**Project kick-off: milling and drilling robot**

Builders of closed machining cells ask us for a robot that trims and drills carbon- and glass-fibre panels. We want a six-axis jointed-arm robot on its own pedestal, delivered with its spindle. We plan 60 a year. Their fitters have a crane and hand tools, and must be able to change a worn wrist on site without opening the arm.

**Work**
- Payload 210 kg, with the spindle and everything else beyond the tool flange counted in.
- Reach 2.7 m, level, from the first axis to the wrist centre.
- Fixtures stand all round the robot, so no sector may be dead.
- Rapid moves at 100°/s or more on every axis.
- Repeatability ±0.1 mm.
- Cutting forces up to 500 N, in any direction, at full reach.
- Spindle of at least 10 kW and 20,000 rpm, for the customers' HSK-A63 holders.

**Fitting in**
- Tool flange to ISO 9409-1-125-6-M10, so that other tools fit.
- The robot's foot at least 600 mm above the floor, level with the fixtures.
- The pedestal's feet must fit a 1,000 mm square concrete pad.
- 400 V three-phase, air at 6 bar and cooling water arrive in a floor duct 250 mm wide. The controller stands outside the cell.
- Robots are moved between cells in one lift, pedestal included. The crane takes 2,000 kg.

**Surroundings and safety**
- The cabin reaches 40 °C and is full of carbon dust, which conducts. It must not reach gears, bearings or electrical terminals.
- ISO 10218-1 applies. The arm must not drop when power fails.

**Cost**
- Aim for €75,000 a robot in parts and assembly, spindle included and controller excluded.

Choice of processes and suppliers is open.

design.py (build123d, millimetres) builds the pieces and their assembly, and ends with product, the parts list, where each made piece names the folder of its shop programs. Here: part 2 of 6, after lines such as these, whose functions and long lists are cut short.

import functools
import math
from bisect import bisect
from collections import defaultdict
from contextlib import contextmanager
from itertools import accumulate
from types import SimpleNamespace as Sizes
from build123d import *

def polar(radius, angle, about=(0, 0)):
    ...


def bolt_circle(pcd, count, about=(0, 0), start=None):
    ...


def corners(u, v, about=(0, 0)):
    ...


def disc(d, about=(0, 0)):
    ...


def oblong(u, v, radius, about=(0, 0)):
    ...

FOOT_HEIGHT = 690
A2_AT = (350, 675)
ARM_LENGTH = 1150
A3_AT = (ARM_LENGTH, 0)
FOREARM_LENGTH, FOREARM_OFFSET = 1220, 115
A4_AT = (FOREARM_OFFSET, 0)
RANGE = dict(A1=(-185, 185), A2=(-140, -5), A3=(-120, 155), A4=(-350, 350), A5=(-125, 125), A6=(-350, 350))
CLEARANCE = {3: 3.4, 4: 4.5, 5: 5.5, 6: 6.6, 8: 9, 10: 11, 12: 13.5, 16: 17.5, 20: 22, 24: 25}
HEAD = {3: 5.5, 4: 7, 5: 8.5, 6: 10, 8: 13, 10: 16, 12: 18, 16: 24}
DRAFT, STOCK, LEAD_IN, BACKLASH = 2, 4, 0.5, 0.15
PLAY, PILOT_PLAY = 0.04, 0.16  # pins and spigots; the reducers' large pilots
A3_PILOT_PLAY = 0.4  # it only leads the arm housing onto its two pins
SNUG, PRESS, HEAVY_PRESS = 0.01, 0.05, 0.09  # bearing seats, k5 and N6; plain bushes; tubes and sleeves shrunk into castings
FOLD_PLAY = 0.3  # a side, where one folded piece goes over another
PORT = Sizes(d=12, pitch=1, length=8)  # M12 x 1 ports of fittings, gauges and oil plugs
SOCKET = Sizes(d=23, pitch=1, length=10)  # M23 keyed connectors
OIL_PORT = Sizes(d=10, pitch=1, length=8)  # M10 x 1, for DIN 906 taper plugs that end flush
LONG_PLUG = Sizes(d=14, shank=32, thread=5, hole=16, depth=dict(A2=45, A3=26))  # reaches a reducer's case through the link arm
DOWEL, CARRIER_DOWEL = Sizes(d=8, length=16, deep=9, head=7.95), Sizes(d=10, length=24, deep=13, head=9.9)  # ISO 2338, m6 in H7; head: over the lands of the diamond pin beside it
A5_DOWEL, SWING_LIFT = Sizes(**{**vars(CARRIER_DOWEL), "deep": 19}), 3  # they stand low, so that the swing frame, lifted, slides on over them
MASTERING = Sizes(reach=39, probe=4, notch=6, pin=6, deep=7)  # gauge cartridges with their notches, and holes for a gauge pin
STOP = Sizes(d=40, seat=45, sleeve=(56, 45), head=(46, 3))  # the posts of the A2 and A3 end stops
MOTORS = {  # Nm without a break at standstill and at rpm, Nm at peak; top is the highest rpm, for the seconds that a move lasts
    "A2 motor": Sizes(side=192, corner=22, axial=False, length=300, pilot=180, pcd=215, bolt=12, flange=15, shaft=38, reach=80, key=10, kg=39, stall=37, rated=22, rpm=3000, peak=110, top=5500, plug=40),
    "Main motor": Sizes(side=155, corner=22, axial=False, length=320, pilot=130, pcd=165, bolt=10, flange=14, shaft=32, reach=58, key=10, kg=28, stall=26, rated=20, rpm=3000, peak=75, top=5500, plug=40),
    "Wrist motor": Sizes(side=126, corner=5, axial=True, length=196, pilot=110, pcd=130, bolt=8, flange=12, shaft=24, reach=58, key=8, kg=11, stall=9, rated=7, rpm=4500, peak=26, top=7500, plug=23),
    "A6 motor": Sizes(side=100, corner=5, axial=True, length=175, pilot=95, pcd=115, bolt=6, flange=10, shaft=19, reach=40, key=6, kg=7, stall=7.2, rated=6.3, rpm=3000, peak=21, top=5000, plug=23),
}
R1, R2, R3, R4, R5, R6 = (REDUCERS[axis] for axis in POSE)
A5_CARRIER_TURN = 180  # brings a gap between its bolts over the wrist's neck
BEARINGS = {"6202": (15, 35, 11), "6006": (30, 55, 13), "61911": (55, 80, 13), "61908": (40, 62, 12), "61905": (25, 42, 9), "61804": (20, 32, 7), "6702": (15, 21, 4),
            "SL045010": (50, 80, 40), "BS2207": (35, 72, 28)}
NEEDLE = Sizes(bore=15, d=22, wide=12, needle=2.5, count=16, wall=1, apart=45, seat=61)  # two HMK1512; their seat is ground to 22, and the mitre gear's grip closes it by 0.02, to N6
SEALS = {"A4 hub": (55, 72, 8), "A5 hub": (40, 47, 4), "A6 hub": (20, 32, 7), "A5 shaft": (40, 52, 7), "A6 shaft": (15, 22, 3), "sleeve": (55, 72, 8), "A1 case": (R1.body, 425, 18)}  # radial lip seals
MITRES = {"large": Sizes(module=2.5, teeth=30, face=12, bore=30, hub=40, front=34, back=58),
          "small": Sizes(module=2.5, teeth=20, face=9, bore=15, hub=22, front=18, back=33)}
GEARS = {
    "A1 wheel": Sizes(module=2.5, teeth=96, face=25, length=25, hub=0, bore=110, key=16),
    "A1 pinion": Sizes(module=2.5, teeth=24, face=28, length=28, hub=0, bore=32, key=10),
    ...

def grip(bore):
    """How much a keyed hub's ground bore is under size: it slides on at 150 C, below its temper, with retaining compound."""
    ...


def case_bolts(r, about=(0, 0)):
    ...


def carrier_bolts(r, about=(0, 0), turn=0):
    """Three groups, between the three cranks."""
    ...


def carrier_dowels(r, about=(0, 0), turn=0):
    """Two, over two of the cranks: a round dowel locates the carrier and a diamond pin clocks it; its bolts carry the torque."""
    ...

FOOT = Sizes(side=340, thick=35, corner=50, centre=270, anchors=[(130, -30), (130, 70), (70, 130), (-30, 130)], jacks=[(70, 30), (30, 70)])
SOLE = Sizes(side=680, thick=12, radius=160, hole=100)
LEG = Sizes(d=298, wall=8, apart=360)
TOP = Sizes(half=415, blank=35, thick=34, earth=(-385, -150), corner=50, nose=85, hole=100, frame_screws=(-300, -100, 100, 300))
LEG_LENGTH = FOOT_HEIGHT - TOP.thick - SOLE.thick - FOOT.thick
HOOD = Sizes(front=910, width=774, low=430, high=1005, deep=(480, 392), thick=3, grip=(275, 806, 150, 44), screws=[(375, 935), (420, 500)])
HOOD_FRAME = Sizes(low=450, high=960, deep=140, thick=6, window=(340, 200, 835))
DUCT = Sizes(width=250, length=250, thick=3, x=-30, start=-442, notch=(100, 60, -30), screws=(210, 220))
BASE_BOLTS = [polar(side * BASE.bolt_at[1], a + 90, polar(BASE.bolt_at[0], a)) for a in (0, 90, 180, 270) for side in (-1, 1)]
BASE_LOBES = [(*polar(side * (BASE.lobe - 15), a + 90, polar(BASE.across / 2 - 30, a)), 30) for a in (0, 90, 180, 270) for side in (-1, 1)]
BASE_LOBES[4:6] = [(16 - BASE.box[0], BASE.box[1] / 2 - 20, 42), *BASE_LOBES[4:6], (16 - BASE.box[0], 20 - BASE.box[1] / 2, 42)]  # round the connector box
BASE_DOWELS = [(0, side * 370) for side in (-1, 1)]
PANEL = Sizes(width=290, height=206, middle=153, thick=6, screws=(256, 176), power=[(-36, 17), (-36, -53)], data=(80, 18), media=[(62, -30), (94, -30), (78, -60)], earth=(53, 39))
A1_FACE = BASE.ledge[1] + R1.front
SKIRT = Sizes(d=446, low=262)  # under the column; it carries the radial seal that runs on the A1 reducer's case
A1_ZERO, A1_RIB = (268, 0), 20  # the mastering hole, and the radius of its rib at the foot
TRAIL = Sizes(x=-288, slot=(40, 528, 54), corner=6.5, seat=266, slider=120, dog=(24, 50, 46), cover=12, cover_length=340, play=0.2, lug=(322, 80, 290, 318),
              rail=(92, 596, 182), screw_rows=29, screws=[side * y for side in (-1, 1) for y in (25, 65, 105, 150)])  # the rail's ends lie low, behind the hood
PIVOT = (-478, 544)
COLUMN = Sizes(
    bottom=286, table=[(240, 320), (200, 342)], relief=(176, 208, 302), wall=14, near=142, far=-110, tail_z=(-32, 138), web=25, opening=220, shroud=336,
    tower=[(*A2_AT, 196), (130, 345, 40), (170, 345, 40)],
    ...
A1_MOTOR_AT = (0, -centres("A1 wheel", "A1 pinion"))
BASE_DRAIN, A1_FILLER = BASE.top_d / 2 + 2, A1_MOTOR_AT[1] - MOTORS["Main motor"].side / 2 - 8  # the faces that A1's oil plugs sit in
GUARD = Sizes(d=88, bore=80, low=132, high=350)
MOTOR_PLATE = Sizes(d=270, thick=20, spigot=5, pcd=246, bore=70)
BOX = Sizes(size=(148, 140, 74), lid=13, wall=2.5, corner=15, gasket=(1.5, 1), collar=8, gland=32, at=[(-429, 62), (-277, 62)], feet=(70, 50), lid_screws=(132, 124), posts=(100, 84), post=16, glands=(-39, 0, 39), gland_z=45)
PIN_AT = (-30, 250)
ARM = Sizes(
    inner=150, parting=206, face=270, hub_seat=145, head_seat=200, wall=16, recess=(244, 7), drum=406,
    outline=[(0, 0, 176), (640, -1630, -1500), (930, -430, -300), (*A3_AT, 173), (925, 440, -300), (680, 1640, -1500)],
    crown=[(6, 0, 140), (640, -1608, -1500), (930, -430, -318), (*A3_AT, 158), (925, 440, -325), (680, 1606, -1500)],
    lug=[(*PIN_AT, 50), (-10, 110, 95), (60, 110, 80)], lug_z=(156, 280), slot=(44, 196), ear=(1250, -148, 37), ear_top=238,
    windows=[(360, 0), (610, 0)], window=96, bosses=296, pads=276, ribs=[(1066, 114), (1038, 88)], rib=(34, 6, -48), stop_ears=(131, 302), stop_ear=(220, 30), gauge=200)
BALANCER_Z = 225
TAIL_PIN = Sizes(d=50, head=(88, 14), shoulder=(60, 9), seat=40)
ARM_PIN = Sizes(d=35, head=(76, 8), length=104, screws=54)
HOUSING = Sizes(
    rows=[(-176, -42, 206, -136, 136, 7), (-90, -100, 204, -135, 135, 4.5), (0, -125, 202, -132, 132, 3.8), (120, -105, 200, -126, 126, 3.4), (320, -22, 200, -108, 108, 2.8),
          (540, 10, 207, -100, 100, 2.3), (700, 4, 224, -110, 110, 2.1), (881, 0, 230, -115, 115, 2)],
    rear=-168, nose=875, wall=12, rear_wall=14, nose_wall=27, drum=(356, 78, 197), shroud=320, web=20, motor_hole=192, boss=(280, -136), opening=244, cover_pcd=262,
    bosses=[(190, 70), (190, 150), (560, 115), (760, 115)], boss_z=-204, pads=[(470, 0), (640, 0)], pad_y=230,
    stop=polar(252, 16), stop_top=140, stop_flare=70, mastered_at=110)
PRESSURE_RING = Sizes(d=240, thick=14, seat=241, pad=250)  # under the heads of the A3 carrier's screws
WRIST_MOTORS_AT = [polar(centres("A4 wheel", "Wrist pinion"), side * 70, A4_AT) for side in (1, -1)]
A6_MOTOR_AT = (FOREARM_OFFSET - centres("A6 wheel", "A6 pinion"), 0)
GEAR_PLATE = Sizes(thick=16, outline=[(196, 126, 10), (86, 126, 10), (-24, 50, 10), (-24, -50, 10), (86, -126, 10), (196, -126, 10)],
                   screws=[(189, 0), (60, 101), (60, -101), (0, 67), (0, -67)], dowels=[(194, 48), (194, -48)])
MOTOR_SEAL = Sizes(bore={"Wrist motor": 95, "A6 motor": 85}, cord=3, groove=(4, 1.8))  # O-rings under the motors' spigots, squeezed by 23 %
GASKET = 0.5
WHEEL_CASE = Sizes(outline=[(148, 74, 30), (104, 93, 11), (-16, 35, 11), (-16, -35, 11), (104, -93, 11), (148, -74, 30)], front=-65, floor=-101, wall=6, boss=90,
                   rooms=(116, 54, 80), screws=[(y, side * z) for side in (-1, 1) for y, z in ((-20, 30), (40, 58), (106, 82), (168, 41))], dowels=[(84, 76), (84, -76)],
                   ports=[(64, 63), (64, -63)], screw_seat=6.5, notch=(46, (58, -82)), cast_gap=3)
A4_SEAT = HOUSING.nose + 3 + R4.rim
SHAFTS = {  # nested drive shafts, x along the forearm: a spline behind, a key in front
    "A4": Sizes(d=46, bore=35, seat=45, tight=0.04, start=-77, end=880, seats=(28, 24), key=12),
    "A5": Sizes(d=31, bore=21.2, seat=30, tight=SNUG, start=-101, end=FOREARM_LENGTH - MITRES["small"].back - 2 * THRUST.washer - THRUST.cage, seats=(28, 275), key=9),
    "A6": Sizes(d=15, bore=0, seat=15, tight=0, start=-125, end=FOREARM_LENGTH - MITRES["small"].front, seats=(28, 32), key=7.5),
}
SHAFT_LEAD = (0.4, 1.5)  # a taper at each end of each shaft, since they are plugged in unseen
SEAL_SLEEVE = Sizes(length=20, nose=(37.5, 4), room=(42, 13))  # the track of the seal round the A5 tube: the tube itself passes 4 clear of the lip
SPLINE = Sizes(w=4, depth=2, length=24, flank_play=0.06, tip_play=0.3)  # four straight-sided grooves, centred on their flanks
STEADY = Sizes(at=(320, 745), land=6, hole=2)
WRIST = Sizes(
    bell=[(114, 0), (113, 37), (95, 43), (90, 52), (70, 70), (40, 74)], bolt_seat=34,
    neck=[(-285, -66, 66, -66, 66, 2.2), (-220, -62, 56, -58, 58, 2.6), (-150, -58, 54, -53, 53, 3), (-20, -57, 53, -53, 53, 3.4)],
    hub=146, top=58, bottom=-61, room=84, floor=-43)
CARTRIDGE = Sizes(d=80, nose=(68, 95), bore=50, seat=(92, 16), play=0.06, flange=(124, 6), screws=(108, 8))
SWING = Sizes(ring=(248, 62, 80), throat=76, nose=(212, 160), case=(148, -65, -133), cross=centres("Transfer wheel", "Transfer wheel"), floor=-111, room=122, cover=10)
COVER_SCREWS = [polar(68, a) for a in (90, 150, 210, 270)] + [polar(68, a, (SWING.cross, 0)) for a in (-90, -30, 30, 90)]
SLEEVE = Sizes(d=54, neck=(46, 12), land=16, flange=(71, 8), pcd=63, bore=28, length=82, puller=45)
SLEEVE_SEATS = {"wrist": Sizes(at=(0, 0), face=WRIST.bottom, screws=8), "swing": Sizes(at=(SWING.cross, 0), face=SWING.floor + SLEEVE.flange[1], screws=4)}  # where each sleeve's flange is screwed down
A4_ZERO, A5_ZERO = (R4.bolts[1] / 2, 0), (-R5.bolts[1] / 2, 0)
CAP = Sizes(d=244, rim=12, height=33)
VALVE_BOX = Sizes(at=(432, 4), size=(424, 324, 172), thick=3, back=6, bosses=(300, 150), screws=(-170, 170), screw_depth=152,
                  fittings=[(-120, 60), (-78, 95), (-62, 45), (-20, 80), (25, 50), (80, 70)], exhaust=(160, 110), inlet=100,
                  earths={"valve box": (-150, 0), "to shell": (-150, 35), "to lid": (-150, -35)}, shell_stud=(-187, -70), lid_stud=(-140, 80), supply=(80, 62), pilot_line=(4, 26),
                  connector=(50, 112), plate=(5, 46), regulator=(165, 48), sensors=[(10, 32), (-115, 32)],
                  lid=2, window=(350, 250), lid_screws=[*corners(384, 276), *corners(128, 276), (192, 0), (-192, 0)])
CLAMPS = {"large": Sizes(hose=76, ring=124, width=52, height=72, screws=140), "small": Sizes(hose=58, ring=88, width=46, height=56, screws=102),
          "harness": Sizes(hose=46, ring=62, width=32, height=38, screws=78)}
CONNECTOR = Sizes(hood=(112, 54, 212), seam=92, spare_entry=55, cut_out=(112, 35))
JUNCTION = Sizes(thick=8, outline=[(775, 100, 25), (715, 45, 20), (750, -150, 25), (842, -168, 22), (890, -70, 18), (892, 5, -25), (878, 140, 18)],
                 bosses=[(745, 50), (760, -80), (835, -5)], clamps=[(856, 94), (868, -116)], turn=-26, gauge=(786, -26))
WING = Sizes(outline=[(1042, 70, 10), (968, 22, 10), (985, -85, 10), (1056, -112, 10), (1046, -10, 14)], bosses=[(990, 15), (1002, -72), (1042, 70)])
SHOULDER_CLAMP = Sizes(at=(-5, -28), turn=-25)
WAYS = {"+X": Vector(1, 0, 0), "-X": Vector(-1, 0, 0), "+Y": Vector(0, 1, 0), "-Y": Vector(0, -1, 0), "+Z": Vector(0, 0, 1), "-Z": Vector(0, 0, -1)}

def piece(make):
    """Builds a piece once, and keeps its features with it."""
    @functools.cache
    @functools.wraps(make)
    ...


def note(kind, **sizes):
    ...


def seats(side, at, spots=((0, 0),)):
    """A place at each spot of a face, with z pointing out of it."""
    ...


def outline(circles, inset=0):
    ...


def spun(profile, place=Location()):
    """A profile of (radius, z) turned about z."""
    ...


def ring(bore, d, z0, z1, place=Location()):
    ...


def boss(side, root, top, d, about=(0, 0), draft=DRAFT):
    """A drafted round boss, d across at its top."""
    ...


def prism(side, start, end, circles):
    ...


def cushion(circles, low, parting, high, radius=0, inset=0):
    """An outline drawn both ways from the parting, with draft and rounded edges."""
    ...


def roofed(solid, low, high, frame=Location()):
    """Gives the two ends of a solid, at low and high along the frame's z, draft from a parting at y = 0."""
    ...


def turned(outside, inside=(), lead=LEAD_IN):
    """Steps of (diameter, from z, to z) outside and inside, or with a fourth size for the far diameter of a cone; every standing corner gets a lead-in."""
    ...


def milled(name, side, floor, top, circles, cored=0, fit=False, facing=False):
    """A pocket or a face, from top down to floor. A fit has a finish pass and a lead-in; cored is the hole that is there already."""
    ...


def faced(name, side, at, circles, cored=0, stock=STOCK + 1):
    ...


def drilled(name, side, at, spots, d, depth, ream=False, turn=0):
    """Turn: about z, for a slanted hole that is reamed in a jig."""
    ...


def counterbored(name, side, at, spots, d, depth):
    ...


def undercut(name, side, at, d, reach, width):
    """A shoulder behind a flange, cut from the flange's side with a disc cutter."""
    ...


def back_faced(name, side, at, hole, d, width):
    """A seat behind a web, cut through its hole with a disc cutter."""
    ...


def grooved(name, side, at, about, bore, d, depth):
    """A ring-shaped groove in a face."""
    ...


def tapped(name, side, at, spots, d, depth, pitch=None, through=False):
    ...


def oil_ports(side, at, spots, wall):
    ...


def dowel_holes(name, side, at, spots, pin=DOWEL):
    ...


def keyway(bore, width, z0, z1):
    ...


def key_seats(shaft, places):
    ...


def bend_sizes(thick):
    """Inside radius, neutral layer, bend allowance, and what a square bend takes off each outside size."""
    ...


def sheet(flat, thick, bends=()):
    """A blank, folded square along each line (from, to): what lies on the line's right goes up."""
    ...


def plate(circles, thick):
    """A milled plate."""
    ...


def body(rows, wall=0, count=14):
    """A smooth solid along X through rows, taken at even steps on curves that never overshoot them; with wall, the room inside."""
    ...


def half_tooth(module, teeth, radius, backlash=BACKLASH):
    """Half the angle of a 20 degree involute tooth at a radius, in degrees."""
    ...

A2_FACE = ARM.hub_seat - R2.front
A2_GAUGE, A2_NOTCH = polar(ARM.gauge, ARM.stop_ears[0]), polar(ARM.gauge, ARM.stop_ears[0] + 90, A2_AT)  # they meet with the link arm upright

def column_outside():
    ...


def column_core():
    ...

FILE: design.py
@piece
def make_column():
    motor, (room, roof) = MOTORS["Main motor"], COLUMN.gear_room
    with BuildPart() as column:
        add(column_outside())
        add(column_core(), mode=Mode.SUBTRACT)
        # Gear room, pilots and bolt circles under the drives
        faced("skirt", "-Y", SKIRT.low, disc(2 * COLUMN.table[0][0] + 16), 2 * COLUMN.relief[1] - 4, stock=6)
        grooved("underside", "-Y", SKIRT.low, (0, 0), SKIRT.d, 2 * COLUMN.table[0][0] + 8, COLUMN.bottom - SKIRT.low)
        milled("seal seat", "-Y", SKIRT.low + SEALS["A1 case"][2], SKIRT.low, disc(SEALS["A1 case"][1]), 2 * COLUMN.relief[1] - 4, fit=True)
        faced("pilot rim", "-Y", COLUMN.bottom, disc(2 * COLUMN.relief[0] + 8), room - 4)
        milled("A1 pilot", "-Y", A1_FACE, COLUMN.bottom, disc(R1.carrier), room - 4, fit=True)
        faced("wheel room", "-Y", roof, disc(room), GUARD.bore - 10)
        milled("pinion mouth", "-Y", A1_FACE + 1, COLUMN.bottom, disc(76, A1_MOTOR_AT))
        milled("pinion room", "-Y", COLUMN.motor_pad - 2, A1_FACE, disc(72, A1_MOTOR_AT))
        milled("guard tube seat", "-Y", COLUMN.well[1] + 12, roof, disc(GUARD.d), fit=True)
        tapped("A1 carrier bolts", "-Y", A1_FACE, carrier_bolts(R1, turn=-90), 16, 28)
        faced("A1 motor face", "+Y", COLUMN.motor_pad, oblong(motor.side + 20, motor.side + 30, 26, (0, A1_MOTOR_AT[1] - 7)), stock=24)
        faced("A1 motor pilot", "+Y", COLUMN.motor_pad - 4, disc(motor.pilot, A1_MOTOR_AT), 70, stock=4)
        tapped("inner A1 motor screws", "-Y", roof, bolt_circle(motor.pcd, 4, A1_MOTOR_AT)[:2], motor.bolt, COLUMN.motor_pad - roof, through=True)
        tapped("outer A1 motor screws", "+Y", COLUMN.motor_pad, bolt_circle(motor.pcd, 4, A1_MOTOR_AT)[2:], motor.bolt, 24)
        faced("box pad", "+Y", COLUMN.pad_top, oblong(COLUMN.pad[0] + 40, 230, 41, (COLUMN.pad[2][0], 62)), stock=10)
        tapped("box screws", "+Y", COLUMN.pad_top, [p for at in BOX.at for p in corners(*BOX.feet, at)], 6, 12)
        milled("A2 web", "+Z", A2_FACE + 4, A2_FACE + STOCK + 5, disc(R2.body + 10, A2_AT), 90)
        milled("A2 pilot", "+Z", A2_FACE, A2_FACE + 4, disc(R2.carrier, A2_AT), 90, fit=True)
        faced("tail boss", "+Z", COLUMN.boss[2], disc(COLUMN.boss[0] + 6, PIVOT))
        milled("tail pin seat", "+Z", COLUMN.boss[2] - TAIL_PIN.seat, COLUMN.boss[2], disc(TAIL_PIN.d, PIVOT), fit=True)
        tapped("tail pin screw", "+Z", COLUMN.boss[2] - TAIL_PIN.seat, [PIVOT], 10, 24)
        milled("bracket seat", "+Z", COLUMN.near, COLUMN.near + STOCK, oblong(84, 76, 11, (-362, 602)))
        tapped("bracket screws", "+Z", COLUMN.near, COLUMN.bracket_screws, 8, 16)
        faced("motor plate face", "-Z", COLUMN.far, disc(MOTOR_PLATE.d + 20, A2_AT), COLUMN.opening - 20)
        milled("motor plate pilot", "-Z", COLUMN.far + 26, COLUMN.far, disc(COLUMN.opening, A2_AT), COLUMN.opening - 14, fit=True)
        tapped("motor plate screws", "-Z", COLUMN.far, bolt_circle(MOTOR_PLATE.pcd, 8, A2_AT), 10, 24, through=True)
        counterbored("earth seat", "-Z", COLUMN.earth_seat - STOCK, [COLUMN.earth], 26, STOCK)  # left bare
        tapped("earth screw", "-Z", COLUMN.earth_seat, [COLUMN.earth], 6, COLUMN.wall, through=True)
        counterbored("A2 bolt seats", "-Z", A2_FACE - COLUMN.web - 4, carrier_bolts(R2, A2_AT), 26, 4)
        drilled("A2 carrier bolts", "+Z", A2_FACE, carrier_bolts(R2, A2_AT), CLEARANCE[16], COLUMN.web + 1)
        faced("stop boss", "+Z", COLUMN.near, disc(2 * STOP.d + 4, COLUMN.stop))
        milled("stop post seat", "+Z", COLUMN.near - STOP.seat, COLUMN.near, disc(STOP.d, COLUMN.stop), fit=True)
        counterbored("notch boss", "+Z", COLUMN.near + STOCK, [A2_NOTCH], 36, STOCK)
        drilled("mastering notch", "+Z", COLUMN.near, [A2_NOTCH], MASTERING.notch, 0.5)
        counterbored("side boss", "+Z", COLUMN.stud_top + STOCK, [COLUMN.stud], 36, STOCK)
        tapped("side boss", "+Z", COLUMN.stud_top, [COLUMN.stud], 8, 15)
        tapped("spare hole", "+Z", COLUMN.tail_z[1] - 2, [COLUMN.spare_hole], 10, COLUMN.wall + 2, through=True)
        drilled("mastering hole", "-Y", TRAIL.lug[2], [A1_ZERO], MASTERING.pin, TRAIL.lug[3] - TRAIL.lug[2] + 1, ream=True)
        drilled("oil way", "-Z", A1_FILLER, [(0, COLUMN.filler)], 8, 54)
        tapped("oil filler", "-Z", A1_FILLER, [(0, COLUMN.filler)], OIL_PORT.d, OIL_PORT.length + 3, OIL_PORT.pitch)
    return column.part


GAUGE_AT = (ARM.ear[0] - 2, ARM.ear[1] - 18)
A3_NOTCH = tuple(Vector(GAUGE_AT[0] - ARM_LENGTH, GAUGE_AT[1]).rotate(Axis.Z, HOUSING.mastered_at))[:2]
GAUGES = [(GAUGE_AT, HOUSING.drum[2] + MASTERING.reach), (A2_GAUGE, COLUMN.near + MASTERING.reach)]
VALVE_BOSSES = corners(*VALVE_BOX.bosses, VALVE_BOX.at)
SHOULDER_BOSSES = bolt_circle(CLAMPS["large"].screws, 2, SHOULDER_CLAMP.at, SHOULDER_CLAMP.turn + 90)


@functools.cache
def link_arm_outside():
    d, deep = ARM.recess
    with BuildPart() as beam:
        loft([Pos(0, 0, z) * outline(circles, inset) for z, circles, inset in
              ((ARM.inner, ARM.outline, 5), (ARM.parting, ARM.outline, 0), (ARM.parting + 22, ARM.outline, 1.5), (ARM.face, ARM.crown, 0))], ruled=True)
        fillet(beam.edges().group_by(Axis.Z)[-1] + beam.edges().group_by(Axis.Z)[0], 14)
    with BuildPart() as arm:
        add(beam.part)
        add(boss("-Z", ARM.inner + 25, ARM.hub_seat - STOCK, R2.flange + 2))
        add(cushion(ARM.lug, ARM.lug_z[0], ARM.parting, ARM.lug_z[1], 12))
        add([cushion([(*polar(ARM.stop_ear[0], a), ARM.stop_ear[1]), (*polar(145, a), 52)], ARM.inner + 2, ARM.parting, ARM.parting + 4) for a in ARM.stop_ears])
        add(cushion([ARM.ear, (ARM.ear[0] - 25, ARM.ear[1] + 40, 50)], ARM.head_seat + 2, ARM.parting, ARM.ear_top))
        add(boss("+Z", ARM.inner - 10, ARM.head_seat - STOCK, ARM.drum, A3_AT, 6), mode=Mode.SUBTRACT)
        add(cushion(oblong(262, ARM.drum + 40, 10, A3_AT), ARM.inner - 10, ARM.inner - 10, ARM.head_seat - STOCK), mode=Mode.SUBTRACT)
        add(boss("-Z", ARM.face + 1, ARM.face - deep, d - 2 * deep, A3_AT, 45), mode=Mode.SUBTRACT)
        add([boss("+Z", ARM.face - 10, ARM.bosses + 3, 26, at, 8) for at in VALVE_BOSSES + JUNCTION.bosses + SHOULDER_BOSSES])
        add([boss("+Z", ARM.face - 10, ARM.pads + 3, 22, at, 8) for at in WING.bosses])
        add([cushion([(*end, ARM.rib[1]) for end in pair(ARM.rib[0], at, ARM.rib[2])], ARM.face - 10, ARM.face - 10, ARM.pads - 2, 2) for at in ARM.ribs])
    return arm.part


@functools.cache
def link_arm_prints():
    seat, roof = R2.body / 2 - STOCK, ARM.face - ARM.wall
    return [spun([(0, ARM.hub_seat - 50), (seat - 4, ARM.hub_seat - 50), (seat, ARM.parting), (seat - 2, roof - 12), (seat - 14, roof + 1), (0, roof + 1)], Rot(0, 0, 180)),
            *[boss("-Z", ARM.parting, ARM.inner - 50, ARM.window - 4, at) for at in ARM.windows],
            boss("-Z", ARM.head_seat + R3.back + 4, ARM.inner, R3.body - 14, A3_AT)]


@functools.cache
def link_arm_core():
    room = [(130, 95, 40), (130, -90, 40), (560, -60, 40), (880, -55, 40), (880, 60, 40), (600, 65, 40)]
    room[2], room[5] = (560, -900, -800), (620, 902, -800)
    with BuildPart() as core:
        add(cushion(room, ARM.inner + ARM.wall, ARM.parting, ARM.face - ARM.wall, 20))
        add(boss("+Z", ARM.inner, ARM.hub_seat + 48, R2.flange + 6, draft=15), mode=Mode.SUBTRACT)
        add(cushion([(*PIN_AT, 20), (0, 90, 70)], ARM.parting + 2, ARM.parting + 2, BALANCER_Z + ARM.slot[0] / 2 - STOCK))
        add(link_arm_prints())
    return core.part


@piece
def make_link_arm():
    wide, floor = ARM.slot
    pin_seat = ARM.lug_z[1] - ARM_PIN.head[1] - 2
    with BuildPart() as arm:
        add(link_arm_outside())
        add(link_arm_core(), mode=Mode.SUBTRACT)
        # Reducer seats and their bolt circles
        faced("A2 face", "-Z", ARM.hub_seat, disc(R2.flange + 14), R2.body - 20)
        milled("A2 reducer seat", "-Z", ARM.hub_seat + R2.back + 4, ARM.hub_seat, disc(R2.body), R2.body - 16, fit=True)
        tapped("A2 case bolts", "-Z", ARM.hub_seat, case_bolts(R2), 12, 26)
        faced("A3 face", "-Z", ARM.head_seat, disc(ARM.drum - 2, A3_AT), R3.body - 16)
        milled("A3 reducer seat", "-Z", ARM.head_seat + R3.back + 2, ARM.head_seat, disc(R3.body, A3_AT), R3.body - 16, fit=True)
        tapped("A3 case bolts", "-Z", ARM.head_seat, case_bolts(R3, A3_AT), 12, 24)
        milled("rod eye slot", "+Y", floor, PIN_AT[1] + 55, oblong(300, wide, 11, (PIN_AT[0] + 25, BALANCER_Z)))
        for x, z in ((0, ARM.hub_seat + LONG_PLUG.depth["A2"]), (ARM_LENGTH, ARM.head_seat + LONG_PLUG.depth["A3"])):
            drilled("way to the oil plug", "-Y", -178, [(x, z)], LONG_PLUG.hole, 50)
        milled("pin head seat", "+Z", pin_seat, ARM.lug_z[1], disc(ARM_PIN.head[0] + 4, PIN_AT))
        milled("pin bore", "+Z", pin_seat - ARM_PIN.length - 1, pin_seat, disc(ARM_PIN.d, PIN_AT), fit=True)
        tapped("pin screws", "+Z", pin_seat, bolt_circle(ARM_PIN.screws, 2, PIN_AT, -48), 8, 14)
        counterbored("boss tops", "+Z", ARM.bosses + 3, VALVE_BOSSES + JUNCTION.bosses + SHOULDER_BOSSES, 32, 3)
        tapped("box and clamp screws", "+Z", ARM.bosses, VALVE_BOSSES + JUNCTION.bosses + SHOULDER_BOSSES, 8, 18)
        counterbored("pad tops", "+Z", ARM.pads + 3, WING.bosses, 32, 3)
        tapped("wing screws", "+Z", ARM.pads, WING.bosses, 8, 18)
        counterbored("gauge seat", "+Z", ARM.ear_top + 1, [GAUGE_AT], 26, 3)
        milled("A2 gauge seat", "+Z", GAUGES[1][1], ARM.parting + 4, disc(88, polar(ARM.stop_ear[0] + 6, ARM.stop_ears[0])))  # the balancer's rod passes over it
        for at, seat in GAUGES:
            drilled("gauge probe", "+Z", seat, [at], MASTERING.probe + 1, MASTERING.reach)
            tapped("gauge cartridge", "+Z", seat, [at], PORT.d, 12, PORT.pitch)
    return arm.part


A3_FACE, A4_FACE = ARM.head_seat - R3.front, A4_SEAT - R4.front
ON_A4 = seats("+X", 0, [A4_AT])[0]


@functools.cache
def arm_housing_outside():
    (d, low, high), (neck, far) = HOUSING.drum, HOUSING.boss
    with BuildPart() as housing:
        add(body(HOUSING.rows))
        add(spun([(0, far - STOCK), (neck / 2, far - STOCK), (neck / 2 + 4, 0), (neck / 2 + 2, low - 24), (d / 2 - 8, low - 6), (d / 2, low + 4), (d / 2 - 4, high + STOCK), (0, high + STOCK)], Rot(0, 0, -90)))
        add([boss("-Z", -60, HOUSING.boss_z - 3, 30, at, 5) for at in HOUSING.bosses])
        add([boss("+Y", HOUSING.pad_y - 40, HOUSING.pad_y + 3, 34, at, 12) for at in HOUSING.pads])
        add(boss("+Z", HOUSING.stop_top - STOP.seat - 10, HOUSING.stop_top + STOCK, 2 * STOP.d - 4, HOUSING.stop, 4))
        add(cushion([(*A3_NOTCH, 10), (*(0.85 * v for v in A3_NOTCH), 14)], low + 4, low + 4, high + STOCK - 1))  # rib for the mastering notch
    return roofed(housing.part, HOUSING.rear - 5.8, HOUSING.nose + STOCK, ALONG_X)


@functools.cache
def arm_housing_prints():
    opening, shroud, far = HOUSING.opening / 2, HOUSING.shroud / 2, HOUSING.boss[1]
    (_, low, high), under, over = HOUSING.drum, A3_FACE - HOUSING.web - 3, A3_FACE + STOCK + 4
    return [spun([(0, far - 50), (opening - 1, far - 50), (opening + 3, 0), (opening + 2, low - 14), (shroud, low + 12), (shroud, under), (0, under)], Rot(0, 0, -90)),
            spun([(0, over), (shroud + 1, over), (shroud - 3, high + 50), (0, high + 50)], Rot(0, 0, -90)),
            spun([(0, A4_FACE - 60), (34, A4_FACE - 60), (34, HOUSING.nose + 60), (0, HOUSING.nose + 62)], ON_A4),
            spun([(0, HOUSING.rear - 62), (50, HOUSING.rear - 60), (50, HOUSING.rear + 30), (0, HOUSING.rear + 30)], ON_A4)]


@functools.cache
def arm_housing_core():
    inside, case = HOUSING.rear + HOUSING.rear_wall, WHEEL_CASE
    with BuildPart() as core:
        add(body(HOUSING.rows, HOUSING.wall))
        add(prism("+X", inside, A4_FACE - HOUSING.nose_wall, disc(800)), mode=Mode.INTERSECT)
        add(boss("-Z", 200, A3_FACE - HOUSING.web + 2, HOUSING.drum[0] - 10), mode=Mode.SUBTRACT)
        add(boss("-Z", HOUSING.stop_top, HOUSING.stop_top - STOP.seat - 8, 2 * STOP.d - 8, HOUSING.stop, HOUSING.stop_flare), mode=Mode.SUBTRACT)  # the wall thickens toward the end stop
        add(prism("+X", inside, case.floor + case.wall + case.cast_gap, [(y, z, r + case.cast_gap) for y, z, r in case.outline]))  # the gear case passes clear under the web
        add(arm_housing_prints())
        add(boss("-Z", A3_FACE, A3_FACE - HOUSING.web - STOCK, PRESSURE_RING.pad), mode=Mode.SUBTRACT)
    return core.part


@piece
def make_arm_housing():
    rear, inside = HOUSING.rear, HOUSING.rear + HOUSING.rear_wall
    with BuildPart() as housing:
        add(arm_housing_outside())
        add(arm_housing_core(), mode=Mode.SUBTRACT)
        # Pilots, gear openings and bolt circles under the drives
        faced("drum rim", "+Z", HOUSING.drum[2], disc(HOUSING.drum[0] + 20), HOUSING.shroud - 20)
        milled("A3 web", "+Z", A3_FACE + 4, A3_FACE + STOCK + 5, disc(R3.body + 10))
        milled("A3 pilot", "+Z", A3_FACE, A3_FACE + 4, disc(R3.carrier - PILOT_PLAY + A3_PILOT_PLAY), fit=True)
        milled("motor hole", "+Z", A3_FACE - HOUSING.web - STOCK - 2, A3_FACE, disc(HOUSING.motor_hole))
        back_faced("pressure ring seat", "+Z", A3_FACE - HOUSING.web, HOUSING.motor_hole, PRESSURE_RING.seat, STOCK + 2)
        drilled("A3 carrier bolts", "+Z", A3_FACE, carrier_bolts(R3), CLEARANCE[12], HOUSING.web + 4)
        dowel_holes("A3 dowels", "+Z", A3_FACE, carrier_dowels(R3), CARRIER_DOWEL)
        faced("notch rib", "+Z", HOUSING.drum[2], disc(40, A3_NOTCH))
        drilled("mastering notch", "+Z", HOUSING.drum[2], [A3_NOTCH], MASTERING.notch, 0.5)
        faced("stop boss", "+Z", HOUSING.stop_top, disc(2 * STOP.d + 4, HOUSING.stop))
        milled("stop post seat", "+Z", HOUSING.stop_top - STOP.seat, HOUSING.stop_top, disc(STOP.d, HOUSING.stop), fit=True)
        faced("cover face", "-Z", HOUSING.boss[1], disc(HOUSING.boss[0] + 10), HOUSING.opening - 20)
        tapped("cover screws", "-Z", HOUSING.boss[1], bolt_circle(HOUSING.cover_pcd, 4), 6, 24)
        counterbored("boss tops", "-Z", HOUSING.boss_z - 3, HOUSING.bosses, 36, 3)
        tapped("hose carrier screws", "-Z", HOUSING.boss_z, HOUSING.bosses, 10, 24)
        faced("nose", "+X", HOUSING.nose, disc(R4.flange + 24, A4_AT), 60, stock=7)
        milled("A4 reducer room", "+X", A4_FACE + 3, HOUSING.nose, disc(R4.body + 6, A4_AT), 60)
        milled("A4 pilot", "+X", A4_FACE, A4_FACE + 3, disc(R4.carrier, A4_AT), 60, fit=True)
        tapped("A4 carrier bolts", "+X", A4_FACE, carrier_bolts(R4, A4_AT), 12, HOUSING.nose_wall, through=True)
        dowel_holes("A4 dowels", "+X", A4_FACE, carrier_dowels(R4, A4_AT), CARRIER_DOWEL)
        drilled("mastering hole", "+X", HOUSING.nose, [(A4_AT[0] + A4_ZERO[0], 0)], MASTERING.pin, MASTERING.deep, ream=True)
        faced("gear plate face", "-X", rear, oblong(280, 350, 41, (70, 33)), stock=6)
        milled("gear case opening", "-X", inside + 2, rear, [(y, z, r + 1) for y, z, r in WHEEL_CASE.outline])
        dowel_holes("gear plate dowels", "-X", rear, GEAR_PLATE.dowels)
        tapped("gear plate screws", "-X", rear, GEAR_PLATE.screws, 8, 22)
        counterbored("pad tops", "+Y", HOUSING.pad_y + 3, HOUSING.pads, 40, 3)
        tapped("saddle screws", "+Y", HOUSING.pad_y, HOUSING.pads, 8, 14)
    return housing.part


WRIST_REAR = A4_SEAT - FOREARM_LENGTH
ALONG_X = seats("+X", 0)[0]

@functools.cache
def wrist_body_outside():
    hub = WRIST.hub / 2
    with BuildPart() as wrist:
        add(Rot(90, 0, 0) * body(WRIST.neck, count=8))
        add(roofed(spun([(0, -8), (WRIST.bell[0][0], -8), *WRIST.bell[1:], (0, WRIST.bell[-1][1])], Pos(WRIST_REAR, 0, 0) * ALONG_X), WRIST_REAR - STOCK, 0, Rot(0, 90, 0)))
        add(roofed(ring(0, WRIST.hub, -hub, hub), WRIST.bottom - STOCK, WRIST.top + STOCK))
    return wrist.part


@functools.cache
def wrist_body_core():
    room, seat = WRIST.room / 2, R4.body / 2 - STOCK
    with BuildPart() as core:
        add(spun([(0, -52), (seat, -50), (seat, R4.back - 2), (room, R4.back - 2), (room, -WRIST_REAR - 24), (0, -WRIST_REAR - 24)], Pos(WRIST_REAR, 0, 0) * ALONG_X))
        add(spun([(0, WRIST.floor + STOCK), (room - STOCK, WRIST.floor + STOCK), (room - STOCK, WRIST.top + 50), (0, WRIST.top + 52)]))
    return core.part


@piece
def make_wrist_body():
    floor = WRIST_REAR + R4.back + 2
    with BuildPart() as wrist:
        add(wrist_body_outside())
        add(wrist_body_core(), mode=Mode.SUBTRACT)
        # Seats of the reducers, cartridge and sleeve
        faced("A4 face", "-X", WRIST_REAR, disc(R4.flange + 20), R4.body - 20)
        milled("A4 reducer seat", "-X", floor, WRIST_REAR, disc(R4.body), WRIST.room - 4, fit=True)
        milled("cartridge flange room", "-X", floor + 12, floor, disc(CARTRIDGE.flange[0] + 2), WRIST.room - 4)
        milled("cartridge seat", "-X", floor + 13 + CARTRIDGE.seat[1], floor + 12, disc(CARTRIDGE.seat[0]), WRIST.room - 4, fit=True)
        tapped("cartridge screws", "-X", floor + 12, bolt_circle(*CARTRIDGE.screws), 6, 12)
        drilled("A4 case bolts", "-X", WRIST_REAR, case_bolts(R4), CLEARANCE[8], WRIST.bolt_seat + 1)
        undercut("A4 bolt seat", "-X", WRIST_REAR + WRIST.bolt_seat, R4.bolts[1] - HEAD[8] - 2, 19, 10)
        faced("A5 face", "+Z", WRIST.top, disc(WRIST.hub + 16), 60)
        milled("bevel room", "+Z", WRIST.floor, WRIST.top, disc(WRIST.room + 2), fit=True)
        tapped("A5 carrier bolts", "+Z", WRIST.top, carrier_bolts(R5, turn=A5_CARRIER_TURN), 12, 19)
        dowel_holes("A5 dowels", "+Z", WRIST.top, carrier_dowels(R5, turn=A5_CARRIER_TURN), A5_DOWEL)
        drilled("A4 mastering hole", "-X", WRIST_REAR, [A4_ZERO], MASTERING.pin, WRIST.bolt_seat + 1, ream=True)
        drilled("A5 mastering hole", "+Z", WRIST.neck[2][2], [A5_ZERO], MASTERING.pin, MASTERING.deep - 1, ream=True)
        faced("underside", "-Z", WRIST.bottom, disc(WRIST.hub + 16))
        milled("sleeve seat", "-Z", WRIST.floor + 1, WRIST.bottom, disc(SLEEVE.d), fit=True)
        tapped("sleeve screws", "-Z", WRIST.bottom, bolt_circle(SLEEVE.pcd, SLEEVE_SEATS["wrist"].screws), 4, 10)
    return wrist.part


GEAR_CASE = [(0, 0, SWING.case[0] / 2), (SWING.cross, 0, SWING.case[0] / 2)]


@functools.cache
def swing_frame_outside():
    (ring_d, ring_low, ring_top), (nose_d, nose_x), (_, case_top, case_low) = SWING.ring, SWING.nose, SWING.case
    flanks = [polar(190, side * (180 - RANGE["A5"][1]), (SWING.cross, 0)) for side in (-1, 1)]
    cheek = [(0, 0, ring_d / 2), (nose_x - 28, -38, 24), (nose_x - 28, 38, 24)]
    nose = spun([(0, SWING.throat - 1), (58, SWING.throat - 1), (84, SWING.throat + 14), (nose_d / 2 - 5, SWING.throat + 42), (nose_d / 2, SWING.throat + 60), (nose_d / 2, nose_x + 8), (0, nose_x + 8)], ALONG_X)
    with BuildPart() as frame:
        add(roofed(nose, 0, nose_x + STOCK, Rot(0, 90, 0)))
        add(prism("+Z", -nose_d, nose_d, [(*at, SWING.cross - SWING.throat) for at in [(SWING.cross, 0), *flanks]]), mode=Mode.INTERSECT)
        add(roofed(cushion(GEAR_CASE, case_low - 8, case_low - 8, case_top + 0.5, 10), case_low - STOCK, case_top))
        add(roofed(cushion(cheek, ring_low - 0.5, ring_top + 8, ring_top + 8, 8), ring_low, ring_top + STOCK))
    return frame.part


@functools.cache
def swing_frame_core():
    a5, a6, floor, nose_x = R5.body / 2 - STOCK, R6.body / 2 - STOCK, SWING.floor - STOCK, SWING.nose[1]
    with BuildPart() as core:
        add(roofed(prism("+Z", floor - 65, floor + 1, [(u, v, SWING.room / 2 - STOCK) for u, v, _ in GEAR_CASE]), floor - 60, floor + 0.5))
        add(spun([(0, floor - 5), (32, floor - 5), (32, 20), (a5 - 22, 40), (a5 - 22, WRIST.top + 7), (a5, WRIST.top + 8), (a5, 140), (0, 144)], Rot(0, 0, 180)))
        add(ring(0, SLEEVE.d - 2 * STOCK, floor - 5, -19, Pos(SWING.cross, 0)))
        add(spun([(0, SWING.cross + STOCK), (26, SWING.cross + STOCK), (26, nose_x - R6.back + 3), (a6, nose_x - R6.back + 4), (a6, nose_x + 60), (0, nose_x + 64)], ALONG_X))
    return core.part


@piece
def make_swing_frame():
    (ring_d, _, ring_top), (nose_d, nose_x), (_, case_top, case_low) = SWING.ring, SWING.nose, SWING.case
    (_, bearing, wide), cross = BEARINGS["61911"], SLEEVE_SEATS["swing"]
    with BuildPart() as frame:
        add(swing_frame_outside())
        # Gear rooms, and the seats of the reducers and bearings
        milled("A5 face", "+Z", ring_top, nose_d / 2 + 1, disc(ring_d + 2), R5.body - 20)
        milled("A5 reducer seat", "+Z", WRIST.top + 3, ring_top, disc(R5.body), 120, fit=True)
        tapped("A5 case bolts", "+Z", ring_top, case_bolts(R5), 8, 21)
        drilled("A5 mastering hole", "+Z", ring_top, [A5_ZERO], MASTERING.pin, ring_top - SWING.ring[1] + 1, ream=True)
        drilled("A6 mastering hole", "+Z", nose_d / 2, [(nose_x - 10, 0)], MASTERING.pin, MASTERING.deep, ream=True)
        faced("cover face", "-Z", case_low, [(u, v, r + 10) for u, v, r in GEAR_CASE])
        milled("gear room", "-Z", SWING.floor, case_low, [(u, v, SWING.room / 2) for u, v, _ in GEAR_CASE])
        milled("support bearing seat", "-Z", SWING.floor + wide + 1, SWING.floor, disc(bearing - SNUG), fit=True)  # deeper than the ring, which takes no thrust
        milled("sleeve passage", "-Z", case_top + 1, SWING.floor + wide + 1, disc(SEALS["sleeve"][1]), fit=True)
        milled("cross sleeve flange room", "-Z", cross.face, SWING.floor, disc(SLEEVE.flange[0] + 1, cross.at))
        milled("cross sleeve seat", "-Z", -15, cross.face, disc(SLEEVE.d, cross.at), fit=True)
        tapped("cross sleeve screws", "-Z", cross.face, bolt_circle(SLEEVE.pcd, cross.screws, cross.at), 4, 10)
        tapped("cover screws", "-Z", case_low, COVER_SCREWS, 5, 12)
        milled("A6 face", "+X", nose_x, SWING.cross + SWING.case[0] / 2 + 5, disc(nose_d + 2))
        milled("A6 reducer seat", "+X", nose_x - R6.back - 0.5, nose_x, disc(R6.body), fit=True)
        milled("bevel room", "+X", SWING.cross, nose_x - R6.back - 0.5, disc(60))
        tapped("A6 case bolts", "+X", nose_x, case_bolts(R6), 8, 16)
    return frame.part


# ---- Pedestal, hood and floor duct
def holes(spots, d):
    with Locations(*spots):
        Circle(d / 2, mode=Mode.SUBTRACT)


def tray(width, height, thick, flanges):
    """The blank of a tray of these outside sizes. Flanges: for the sides at 0, 90, 180 and 270 degrees, how high each stands at its two ends."""
    bend, points, bends = bend_sizes(thick), [], []
    half = lambda side: (height if side % 180 else width) / 2
    flat = lambda side: half(side) - (bend.radius + thick) * (side % 360 in flanges)
    spot = lambda side, out, along: polar(along, side + 90, polar(out, side))
    for side in (0, 90, 180, 270):
        ends = [-flat(side - 90), flat(side + 90)]
        points.append(spot(side, flat(side), ends[0]))
        if side in flanges:
            root = flat(side) + bend.allowance
            wide = [end + way * (bend.radius - 0.3) * ((side + 90 * way) % 360 in flanges) for end, way in zip(ends, (-1, 1))]
            edges = [[(root + thick / 2, end), (root + 2 * thick, far), (half(side) - 2 * bend.setback + high, far)] for end, far, high in zip(ends, wide, flanges[side])]
            points += [spot(side, *p) for p in edges[0] + edges[1][::-1]]
            bends.append(tuple(spot(side, half(side) - bend.setback, end) for end in ends))
    return Sizes(points=points, bends=bends, on=lambda side, along, deep: spot(side, half(side) - 2 * bend.setback + deep, along))


@piece
def make_foot_plate():
    with BuildPart() as foot:
        with BuildSketch() as flat:
            Rectangle(FOOT.side, FOOT.side)
            chamfer(flat.vertices().sort_by(Axis((0, 0, 0), (1, 1, 0)))[-1], FOOT.corner)
        sheet(flat, FOOT.thick)
        drilled("anchors", "+Z", FOOT.thick, FOOT.anchors, CLEARANCE[20], FOOT.thick + 1)
        tapped("levelling screws", "+Z", FOOT.thick, FOOT.jacks, 20, FOOT.thick, through=True)
    return foot.part


@piece
def make_sole_plate():
    with BuildPart() as sole:
        with BuildSketch() as flat:
            RectangleRounded(SOLE.side, SOLE.side, SOLE.radius)
            holes(bolt_circle(SOLE.side + 40, 4, start=0), 2 * SOLE.hole)
            holes(corners(LEG.apart, LEG.apart), SOLE.hole)  # vents
        sheet(flat, SOLE.thick)
    return sole.part


@piece
def make_leg():
    with BuildPart() as leg:
        with BuildSketch():
            Circle(LEG.d / 2)
            Circle(LEG.d / 2 - LEG.wall, mode=Mode.SUBTRACT)
        extrude(amount=LEG_LENGTH)
    return leg.part


@piece
def make_top_plate():
    half = [(-TOP.half, TOP.corner - TOP.half), (TOP.corner - TOP.half, -TOP.half), (TOP.nose, -TOP.half), (TOP.half, -TOP.nose)]
    with BuildPart() as top:
        with BuildSketch() as flat:
            Polygon(*half, *[(x, -y) for x, y in half[::-1]], align=None)
            holes(bolt_circle(LEG.apart * math.sqrt(2), 4, start=0), TOP.hole)  # vents
        sheet(flat, TOP.blank)
        faced("foot seat", "+Z", TOP.thick, [(u, v, r + 5) for u, v, r in BASE_LOBES], stock=TOP.blank - TOP.thick)
        tapped("earth screw", "+Z", TOP.blank, [TOP.earth], 6, 12)
        tapped("foot bolts", "+Z", TOP.thick, BASE_BOLTS, 24, TOP.thick, through=True)
        drilled("locating pins", "+Z", TOP.thick, BASE_DOWELS, 20, TOP.thick + 1, ream=True)
        tapped("hood frame screws", "-X", -TOP.half, [(y, TOP.thick / 2) for y in TOP.frame_screws], 8, 18)
    return top.part


HOOD_MIDDLE, FRAME_MIDDLE = (HOOD.low + HOOD.high) / 2, (HOOD_FRAME.low + HOOD_FRAME.high) / 2


@piece
def make_hood():  # its corner seams are welded and dressed, and are drawn open
    low, high = HOOD.deep
    deep, level_z, long, wide = HOOD.grip
    blank = tray(HOOD.width, HOOD.high - HOOD.low, HOOD.thick, {0: (low, high), 90: (high, high), 180: (high, low)})
    with BuildPart() as hood:
        with BuildSketch() as flat:
            Polygon(*blank.points, align=None)
            for side, way in ((0, 1), (180, -1)):
                with Locations(blank.on(side, way * (level_z - HOOD_MIDDLE), deep)):
                    SlotOverall(long, wide, rotation=12 * way, mode=Mode.SUBTRACT)
                holes([blank.on(side, way * (z - HOOD_MIDDLE), at) for at, z in HOOD.screws], 7)
        sheet(flat, HOOD.thick, blank.bends)
    return hood.part


@piece
def make_hood_frame():
    width = HOOD.width - 2 * (HOOD.thick + FOLD_PLAY)
    blank = tray(width, HOOD_FRAME.high - HOOD_FRAME.low, HOOD_FRAME.thick, {side: (HOOD_FRAME.deep,) * 2 for side in (0, 180)})
    with BuildPart() as frame:
        with BuildSketch() as flat:
            Polygon(*blank.points, align=None)
            with Locations((0, HOOD_FRAME.window[2] - FRAME_MIDDLE)):
                RectangleRounded(*HOOD_FRAME.window[:2], 30, mode=Mode.SUBTRACT)
            holes([(y, FOOT_HEIGHT - TOP.thick / 2 - FRAME_MIDDLE) for y in TOP.frame_screws], CLEARANCE[8])
        sheet(flat, HOOD_FRAME.thick, blank.bends)
        for side, way in (("+X", 1), ("-X", -1)):
            tapped("hood screws", side, way * width / 2, [(z - FRAME_MIDDLE, HOOD.front - TOP.half - at) for at, z in HOOD.screws], 6, HOOD_FRAME.thick, through=True)
    return frame.part


@piece
def make_duct_cover(notched):
    with BuildPart() as cover:
        with BuildSketch() as flat:
            RectangleRounded(DUCT.width, DUCT.length - 3, 3)
            if notched:
                with Locations((DUCT.notch[2], DUCT.length / 2)):
                    RectangleRounded(DUCT.notch[0], 2 * DUCT.notch[1], 5, mode=Mode.SUBTRACT)
            else:
                holes([(0, 0)], 14)
            holes(corners(*DUCT.screws), CLEARANCE[6])
        sheet(flat, DUCT.thick)
    return cover.part


@piece
def make_connector_panel():
    with BuildPart() as panel:
        with BuildSketch() as flat:
            RectangleRounded(PANEL.width, PANEL.height, 8)
            holes(corners(*PANEL.screws), CLEARANCE[8])
            with Locations(*PANEL.power):
                RectangleRounded(*CONNECTOR.cut_out, 5, mode=Mode.SUBTRACT)
        sheet(flat, PANEL.thick)
        tapped("connector screws", "+Z", PANEL.thick, [p for at in PANEL.power for p in corners(*CONNECTOR_SCREWS, at)], 5, PANEL.thick, through=True)
        tapped("data socket", "+Z", PANEL.thick, [PANEL.data], SOCKET.d, PANEL.thick, SOCKET.pitch, through=True)
        tapped("air and water couplings", "+Z", PANEL.thick, PANEL.media, PORT.d, PANEL.thick, PORT.pitch, through=True)
        tapped("earth screw", "+Z", PANEL.thick, [PANEL.earth], 6, PANEL.thick, through=True)
    return panel.part


# ---- Drive parts
@piece
def make_gear(name):
    g = GEARS[name]
    pitch = g.module * g.teeth / 2
    root, tip, base = pitch - 1.25 * g.module, pitch + g.module, pitch * math.cos(math.radians(20))
    flank = lambda r, way, tooth: polar(r, 360 * tooth / g.teeth + way * half_tooth(g.module, g.teeth, r))
    outside, inside = ([(g.hub, g.face, g.length)] * bool(g.hub), [(g.bore - grip(g.bore), 0, g.length)]) if g.key else (g.outside, g.inside)
    start, edges = max(root, base), []
    for k in range(g.teeth):
        edges += [Edge.make_three_point_arc(*(flank(r, way, k) for r in (start, pitch, tip + 0.2))) for way in (-1, 1)]
        edges += [Edge.make_line(flank(root, way, k), flank(start, way, k)) for way in (-1, 1) if start > root]
        edges += [Edge.make_line(flank(tip + 0.2, -1, k), flank(tip + 0.2, 1, k)), Edge.make_line(flank(root, 1, k), flank(root, -1, k + 1))]
    with BuildPart() as gear:
        turned(sorted([(2 * tip, 0, g.face), *outside], key=lambda each: each[1]), inside)
        extrude(Face(Wire(edges)), inside[-1][2] + 1, dir=(0, 0, 1), both=True, mode=Mode.INTERSECT, clean=False)
        if g.key:
            keyway(g.bore, g.key, 0, g.length)
        else:
            spline_bore(g.bore, *inside[-1])
    return gear.part


def spline_bore(shaft, root, z0, z1):
    with BuildSketch(Plane.XY.offset(z0)) as gaps:
        Circle((shaft + SPLINE.tip_play) / 2)
        for turn in (0, 90):
            Rectangle(2 * shaft, SPLINE.w - SPLINE.flank_play, rotation=turn, mode=Mode.SUBTRACT)
    extrude(gaps.sketch, z1 - z0, mode=Mode.SUBTRACT)
    note("spline", tip=shaft + SPLINE.tip_play, root=root, w=SPLINE.w - SPLINE.flank_play, z=(z0, z1))


def key_place(axis):
    return SHAFTS[axis].end - SHAFTS[axis].start - SHAFTS[axis].key


@piece
def make_drive_shaft(axis):
    s = SHAFTS[axis]
    length, seat, steadies = s.end - s.start, s.seat + s.tight, [x - s.start for x in STEADY.at]
    steps = [(seat, 0, s.seats[0]), (s.d, s.seats[0], length - s.seats[1]), (seat, length - s.seats[1], length)] if s.d > seat else [(s.d, 0, length)]
    with BuildPart() as shaft:
        turned(steps, [(s.bore, 0, length)] * bool(s.bore), lead=0)
        if axis == "A5":
            add(ring(0, NEEDLE.d, length - NEEDLE.seat, length), mode=Mode.SUBTRACT)
            drilled("compound holes", "+X", s.d / 2, [(0, z) for z in steadies], STEADY.hole, s.d / 4)
        if axis == "A6":
            add([ring(seat - PLAY, 2 * seat, z - STEADY.land / 2, z + STEADY.land / 2) for z in steadies], mode=Mode.SUBTRACT)
        for end in (Location(), Pos(0, 0, length) * Rot(180, 0, 0)):
            add(spun([(seat / 2 - SHAFT_LEAD[0], 0), (seat, 0), (seat / 2, SHAFT_LEAD[1])], end), mode=Mode.SUBTRACT)
        key_seats(s.seat, [key_place(axis)])
        for side in ("+X", "+Y", "-X", "-Y"):
            way = sum(WAYS[side])
            for z, outward in ((0, -1), (length, 1)):
                note("taper", name="lead taper", side=side, d=seat, z=z, way=outward)
            milled("spline groove", side, way * (s.seat / 2 - SPLINE.depth), way * (s.seat / 2 + 0.5), [(0, -SPLINE.w, SPLINE.w / 2), (0, SPLINE.length, SPLINE.w / 2)])
    return shaft.part


SHORT_SHAFT = SLEEVE.length + MITRES["small"].back - MITRES["small"].front + GEARS["Transfer wheel"].length
SHORT_KEYS = (7.5, SHORT_SHAFT - 8)


@piece
def make_transfer_shaft():
    with BuildPart() as shaft:
        turned([(MITRES["small"].bore + SNUG, 0, SHORT_SHAFT)])
        key_seats(MITRES["small"].bore, SHORT_KEYS)
    return shaft.part


@piece
def make_bearing_sleeve(link):
    """Its pressed land centres it. Its flange sets the mitre gear's backlash, and is screwed down against that gear's thrust."""
    (_, seat, wide), (journal, _, _), end = BEARINGS["6202"], BEARINGS["61911"], SLEEVE.length
    (neck, slim), (flange, rim), shoulder = SLEEVE.neck, SLEEVE.flange, -SLEEVE_SEATS[link].face - MITRES["small"].back
    land = shoulder - SLEEVE.land
    pilot = [(SLEEVE.d - PLAY, slim, land - 2), (SLEEVE.d - PLAY, land - 2, land, SLEEVE.d + PRESS)] if land > slim else []
    with BuildPart() as sleeve:
        turned([(neck, 0, slim), *pilot, (SLEEVE.d + PRESS, land, shoulder), (flange, shoulder, shoulder + rim), (journal + SNUG, shoulder + rim, end)],
               [(seat - SNUG, 0, wide), (SLEEVE.bore, wide, end - wide), (seat - SNUG, end - wide, end)])
        drilled("flange screws", "+Z", shoulder + rim, bolt_circle(SLEEVE.pcd, SLEEVE_SEATS[link].screws), CLEARANCE[4], rim + 1)
        tapped("puller screws", "+Z", end, bolt_circle(SLEEVE.puller, 4), 5, 8)
    return sleeve.part


CARTRIDGE_START = WRIST_REAR + R4.back + 14 - CARTRIDGE.flange[1]
CARTRIDGE_LENGTH = -MITRES["large"].back - CARTRIDGE_START


@piece
def make_bearing_cartridge():
    """Its pilot slides in, so that nothing squeezes the rear bearing, and its flange is screwed down. At A5's peak torque its nose gives 0.02."""
    (_, seat, wide), (flange, rim), (pilot, long), (nose, slim), end = BEARINGS["6006"], CARTRIDGE.flange, CARTRIDGE.seat, CARTRIDGE.nose, CARTRIDGE_LENGTH
    with BuildPart() as cartridge:
        turned([(flange, 0, rim), (pilot - CARTRIDGE.play, rim, rim + long), (CARTRIDGE.d, rim + long, end - slim), (nose, end - slim, end)],
               [(seat - SNUG, 0, wide + 1), (CARTRIDGE.bore, wide + 1, end - wide), (seat - SNUG, end - wide, end)])
        drilled("flange screws", "-Z", 0, bolt_circle(*CARTRIDGE.screws), CLEARANCE[6], rim + 1)
    return cartridge.part


@piece
def make_seal_sleeve():
    (nose, cone), track, end = SEAL_SLEEVE.nose, SEALS["A5 shaft"][0], SEAL_SLEEVE.length
    with BuildPart() as sleeve:
        turned([(nose, 0, cone, track), (track, cone, end)], [(SHAFTS["A5"].seat - SNUG, 0, end)])
    return sleeve.part


@piece
def make_pressure_ring():
    top = PRESSURE_RING.thick
    with BuildPart() as spreader:
        turned([(PRESSURE_RING.d, 0, top)], [(HOUSING.motor_hole + 1, 0, top)])
        drilled("carrier bolts", "+Z", top, carrier_bolts(R3), CLEARANCE[12], top + 1)
    return spreader.part


@piece
def make_guard_tube():
    seat = COLUMN.gear_room[1] - GUARD.low
    with BuildPart() as tube:
        turned([(GUARD.d + 2, 0, seat), (GUARD.d + HEAVY_PRESS, seat, GUARD.high - GUARD.low)], [(GUARD.bore, 0, GUARD.high - GUARD.low)])
    return tube.part


@piece
def make_motor_plate():
    motor, top = MOTORS["A2 motor"], MOTOR_PLATE.thick
    with BuildPart() as adapter:
        turned([(COLUMN.opening - PILOT_PLAY, -MOTOR_PLATE.spigot, 0), (MOTOR_PLATE.d, 0, top)], [(MOTOR_PLATE.bore, -MOTOR_PLATE.spigot, top - 4), (motor.pilot, top - 4, top)])
        drilled("plate screws", "+Z", top, bolt_circle(MOTOR_PLATE.pcd, 8), CLEARANCE[10], top + 1)
        tapped("motor screws", "+Z", top, bolt_circle(motor.pcd, 4), motor.bolt, top + MOTOR_PLATE.spigot, through=True)
    return adapter.part


@piece
def make_gear_plate():
    top, (_, seat, wide), case = GEAR_PLATE.thick, BEARINGS["61905"], WHEEL_CASE
    with BuildPart() as cover:
        plate(GEAR_PLATE.outline, top)
        for name, at, hole in [("Wrist motor", at, case.rooms[1]) for at in WRIST_MOTORS_AT] + [("A6 motor", A6_MOTOR_AT, case.rooms[2] - 2)]:
            milled("motor pilot", "+Z", top - 4, top, disc(MOTORS[name].pilot, at), fit=True)
            milled("pinion hole", "+Z", -0.5, top - 4, disc(hole, at))
            rim = MOTOR_SEAL.bore[name] + 2 * MOTOR_SEAL.cord
            grooved("O-ring groove", "+Z", top - 4, at, rim - 2 * MOTOR_SEAL.groove[0], rim, MOTOR_SEAL.groove[1])
            tapped("motor screws", "+Z", top, bolt_circle(MOTORS[name].pcd, 4, at), MOTORS[name].bolt, top, through=True)
        drilled("plate screws", "+Z", top, GEAR_PLATE.screws, CLEARANCE[8], top + 1)
        counterbored("screw heads", "+Z", top, GEAR_PLATE.screws, 14, 8.5)
        # Under the motors and inside
        drilled("case screws", "+Z", top, case.screws, CLEARANCE[5], top + 1)
        counterbored("case screw heads", "+Z", top, case.screws, 9, top - case.screw_seat)
        oil_ports("+Z", top, case.ports, top)
        milled("wheel bearing seat", "-Z", wide + 0.3, 0, disc(seat - SNUG, A4_AT), fit=True)
        milled("inner ring relief", "-Z", wide + 1, wide + 0.3, disc(seat - 7, A4_AT))
        dowel_holes("dowels", "-Z", 0, GEAR_PLATE.dowels + case.dowels)
    return cover.part


def wheel_rooms():
    wheels, pinion, a6_pinion = WHEEL_CASE.rooms
    return [disc(wheels, A4_AT), disc(a6_pinion, A6_MOTOR_AT), *[disc(pinion, at) for at in WRIST_MOTORS_AT]]


def oil_ways():
    return [[(y, z, 6), ((y + A4_AT[0]) / 2, z / 2, 6)] for y, z in WHEEL_CASE.ports]


@piece
def make_gear_case():
    """The oil bath of the three wrist gear pairs, which the gear plate shuts; z runs from its bearing boss back to the plate."""
    case, (_, seat, wide) = WHEEL_CASE, BEARINGS["61911"]
    top, floor = case.front - HOUSING.rear - GASKET, case.front - case.floor
    with BuildPart() as box:
        plate(case.outline, top)
        for room in wheel_rooms():
            milled("gear room", "+Z", floor, top, room)
        for way in oil_ways():
            milled("oil way", "+Z", top - 10, top, way)
        milled("inner bearing seat", "+Z", floor - wide, floor, disc(seat - SNUG, A4_AT), fit=True)
        tapped("case screws", "+Z", top, case.screws, 5, 13)
        dowel_holes("dowels", "+Z", top, case.dowels)
        milled("room for the A3 motor", "-Z", floor - case.wall, 0, oblong(110, 200, 11, (A4_AT[0] - case.boss / 2 - 55, 0)))
        for side in (-1, 1):
            milled("flank of the boss", "-Z", floor - case.wall, 0, oblong(134, 70, 11, (A4_AT[0] + 9, side * (case.boss / 2 + 40))))
        milled("room for the pressure ring", "-Z", floor + case.wall, floor - case.wall, disc(*case.notch))
        milled("outer bearing seat", "-Z", wide, 0, disc(seat - SNUG, A4_AT), fit=True)
        milled("seal seat", "-Z", floor - wide + 0.5, wide, disc(SEALS["A4 hub"][1], A4_AT), fit=True)
    return box.part


@piece
def make_gear_case_gasket():
    with BuildPart() as gasket:
        with BuildSketch() as flat:
            add(outline(WHEEL_CASE.outline))
            for opening in wheel_rooms() + oil_ways():
                add(outline(opening), mode=Mode.SUBTRACT)
            holes(WHEEL_CASE.screws, CLEARANCE[5])
            holes(WHEEL_CASE.dowels, DOWEL.d + 0.5)
        sheet(flat, GASKET)
    return gasket.part


@piece
def make_wrist_cover_gasket():
    with BuildPart() as gasket:
        with BuildSketch() as flat:
            add(outline(GEAR_CASE))
            add(outline(GEAR_CASE, (SWING.case[0] - SWING.room) / 2), mode=Mode.SUBTRACT)
            holes(COVER_SCREWS, CLEARANCE[5])
        sheet(flat, GASKET)
    return gasket.part


def motor_outline(m, gap=0):
    with BuildSketch(mode=Mode.PRIVATE) as square:
        Rectangle(m.side + 2 * gap, m.side + 2 * gap)
        chamfer(square.vertices(), m.corner + gap / 2)
    return square.sketch


@piece
def make_motor_collar():
    motor = motor_outline(MOTORS["Main motor"], 0.5)
    with BuildPart() as half:
        with BuildSketch() as flat:
            Circle(HOUSING.boss[0] / 2)
            add(motor, mode=Mode.SUBTRACT)
            split(bisect_by=Plane.YZ.offset(0.2))
            holes(bolt_circle(HOUSING.cover_pcd, 4), CLEARANCE[6])
        sheet(flat, 3)
    return half.part


@piece
def make_wrist_cap():
    with BuildPart() as cap:
        turned([(CAP.d, 0, CAP.rim), (R5.body + 5, CAP.rim, CAP.height - 4), (R5.body + 5, CAP.height - 4, CAP.height, R5.body - 5)], [(R5.body, 0, R5.back + 2), (PORT.d - PORT.pitch, R5.back + 2, CAP.height)])
        tapped("oil plug", "+Z", CAP.height, [(0, 0)], PORT.d, CAP.height - R5.back - 2, PORT.pitch, through=True)
        drilled("case bolts", "+Z", CAP.rim, case_bolts(R5), CLEARANCE[8], CAP.rim + 1)
        drilled("mastering pin", "+Z", CAP.rim, [A5_ZERO], CLEARANCE[MASTERING.pin], CAP.rim + 1)
    return cap.part
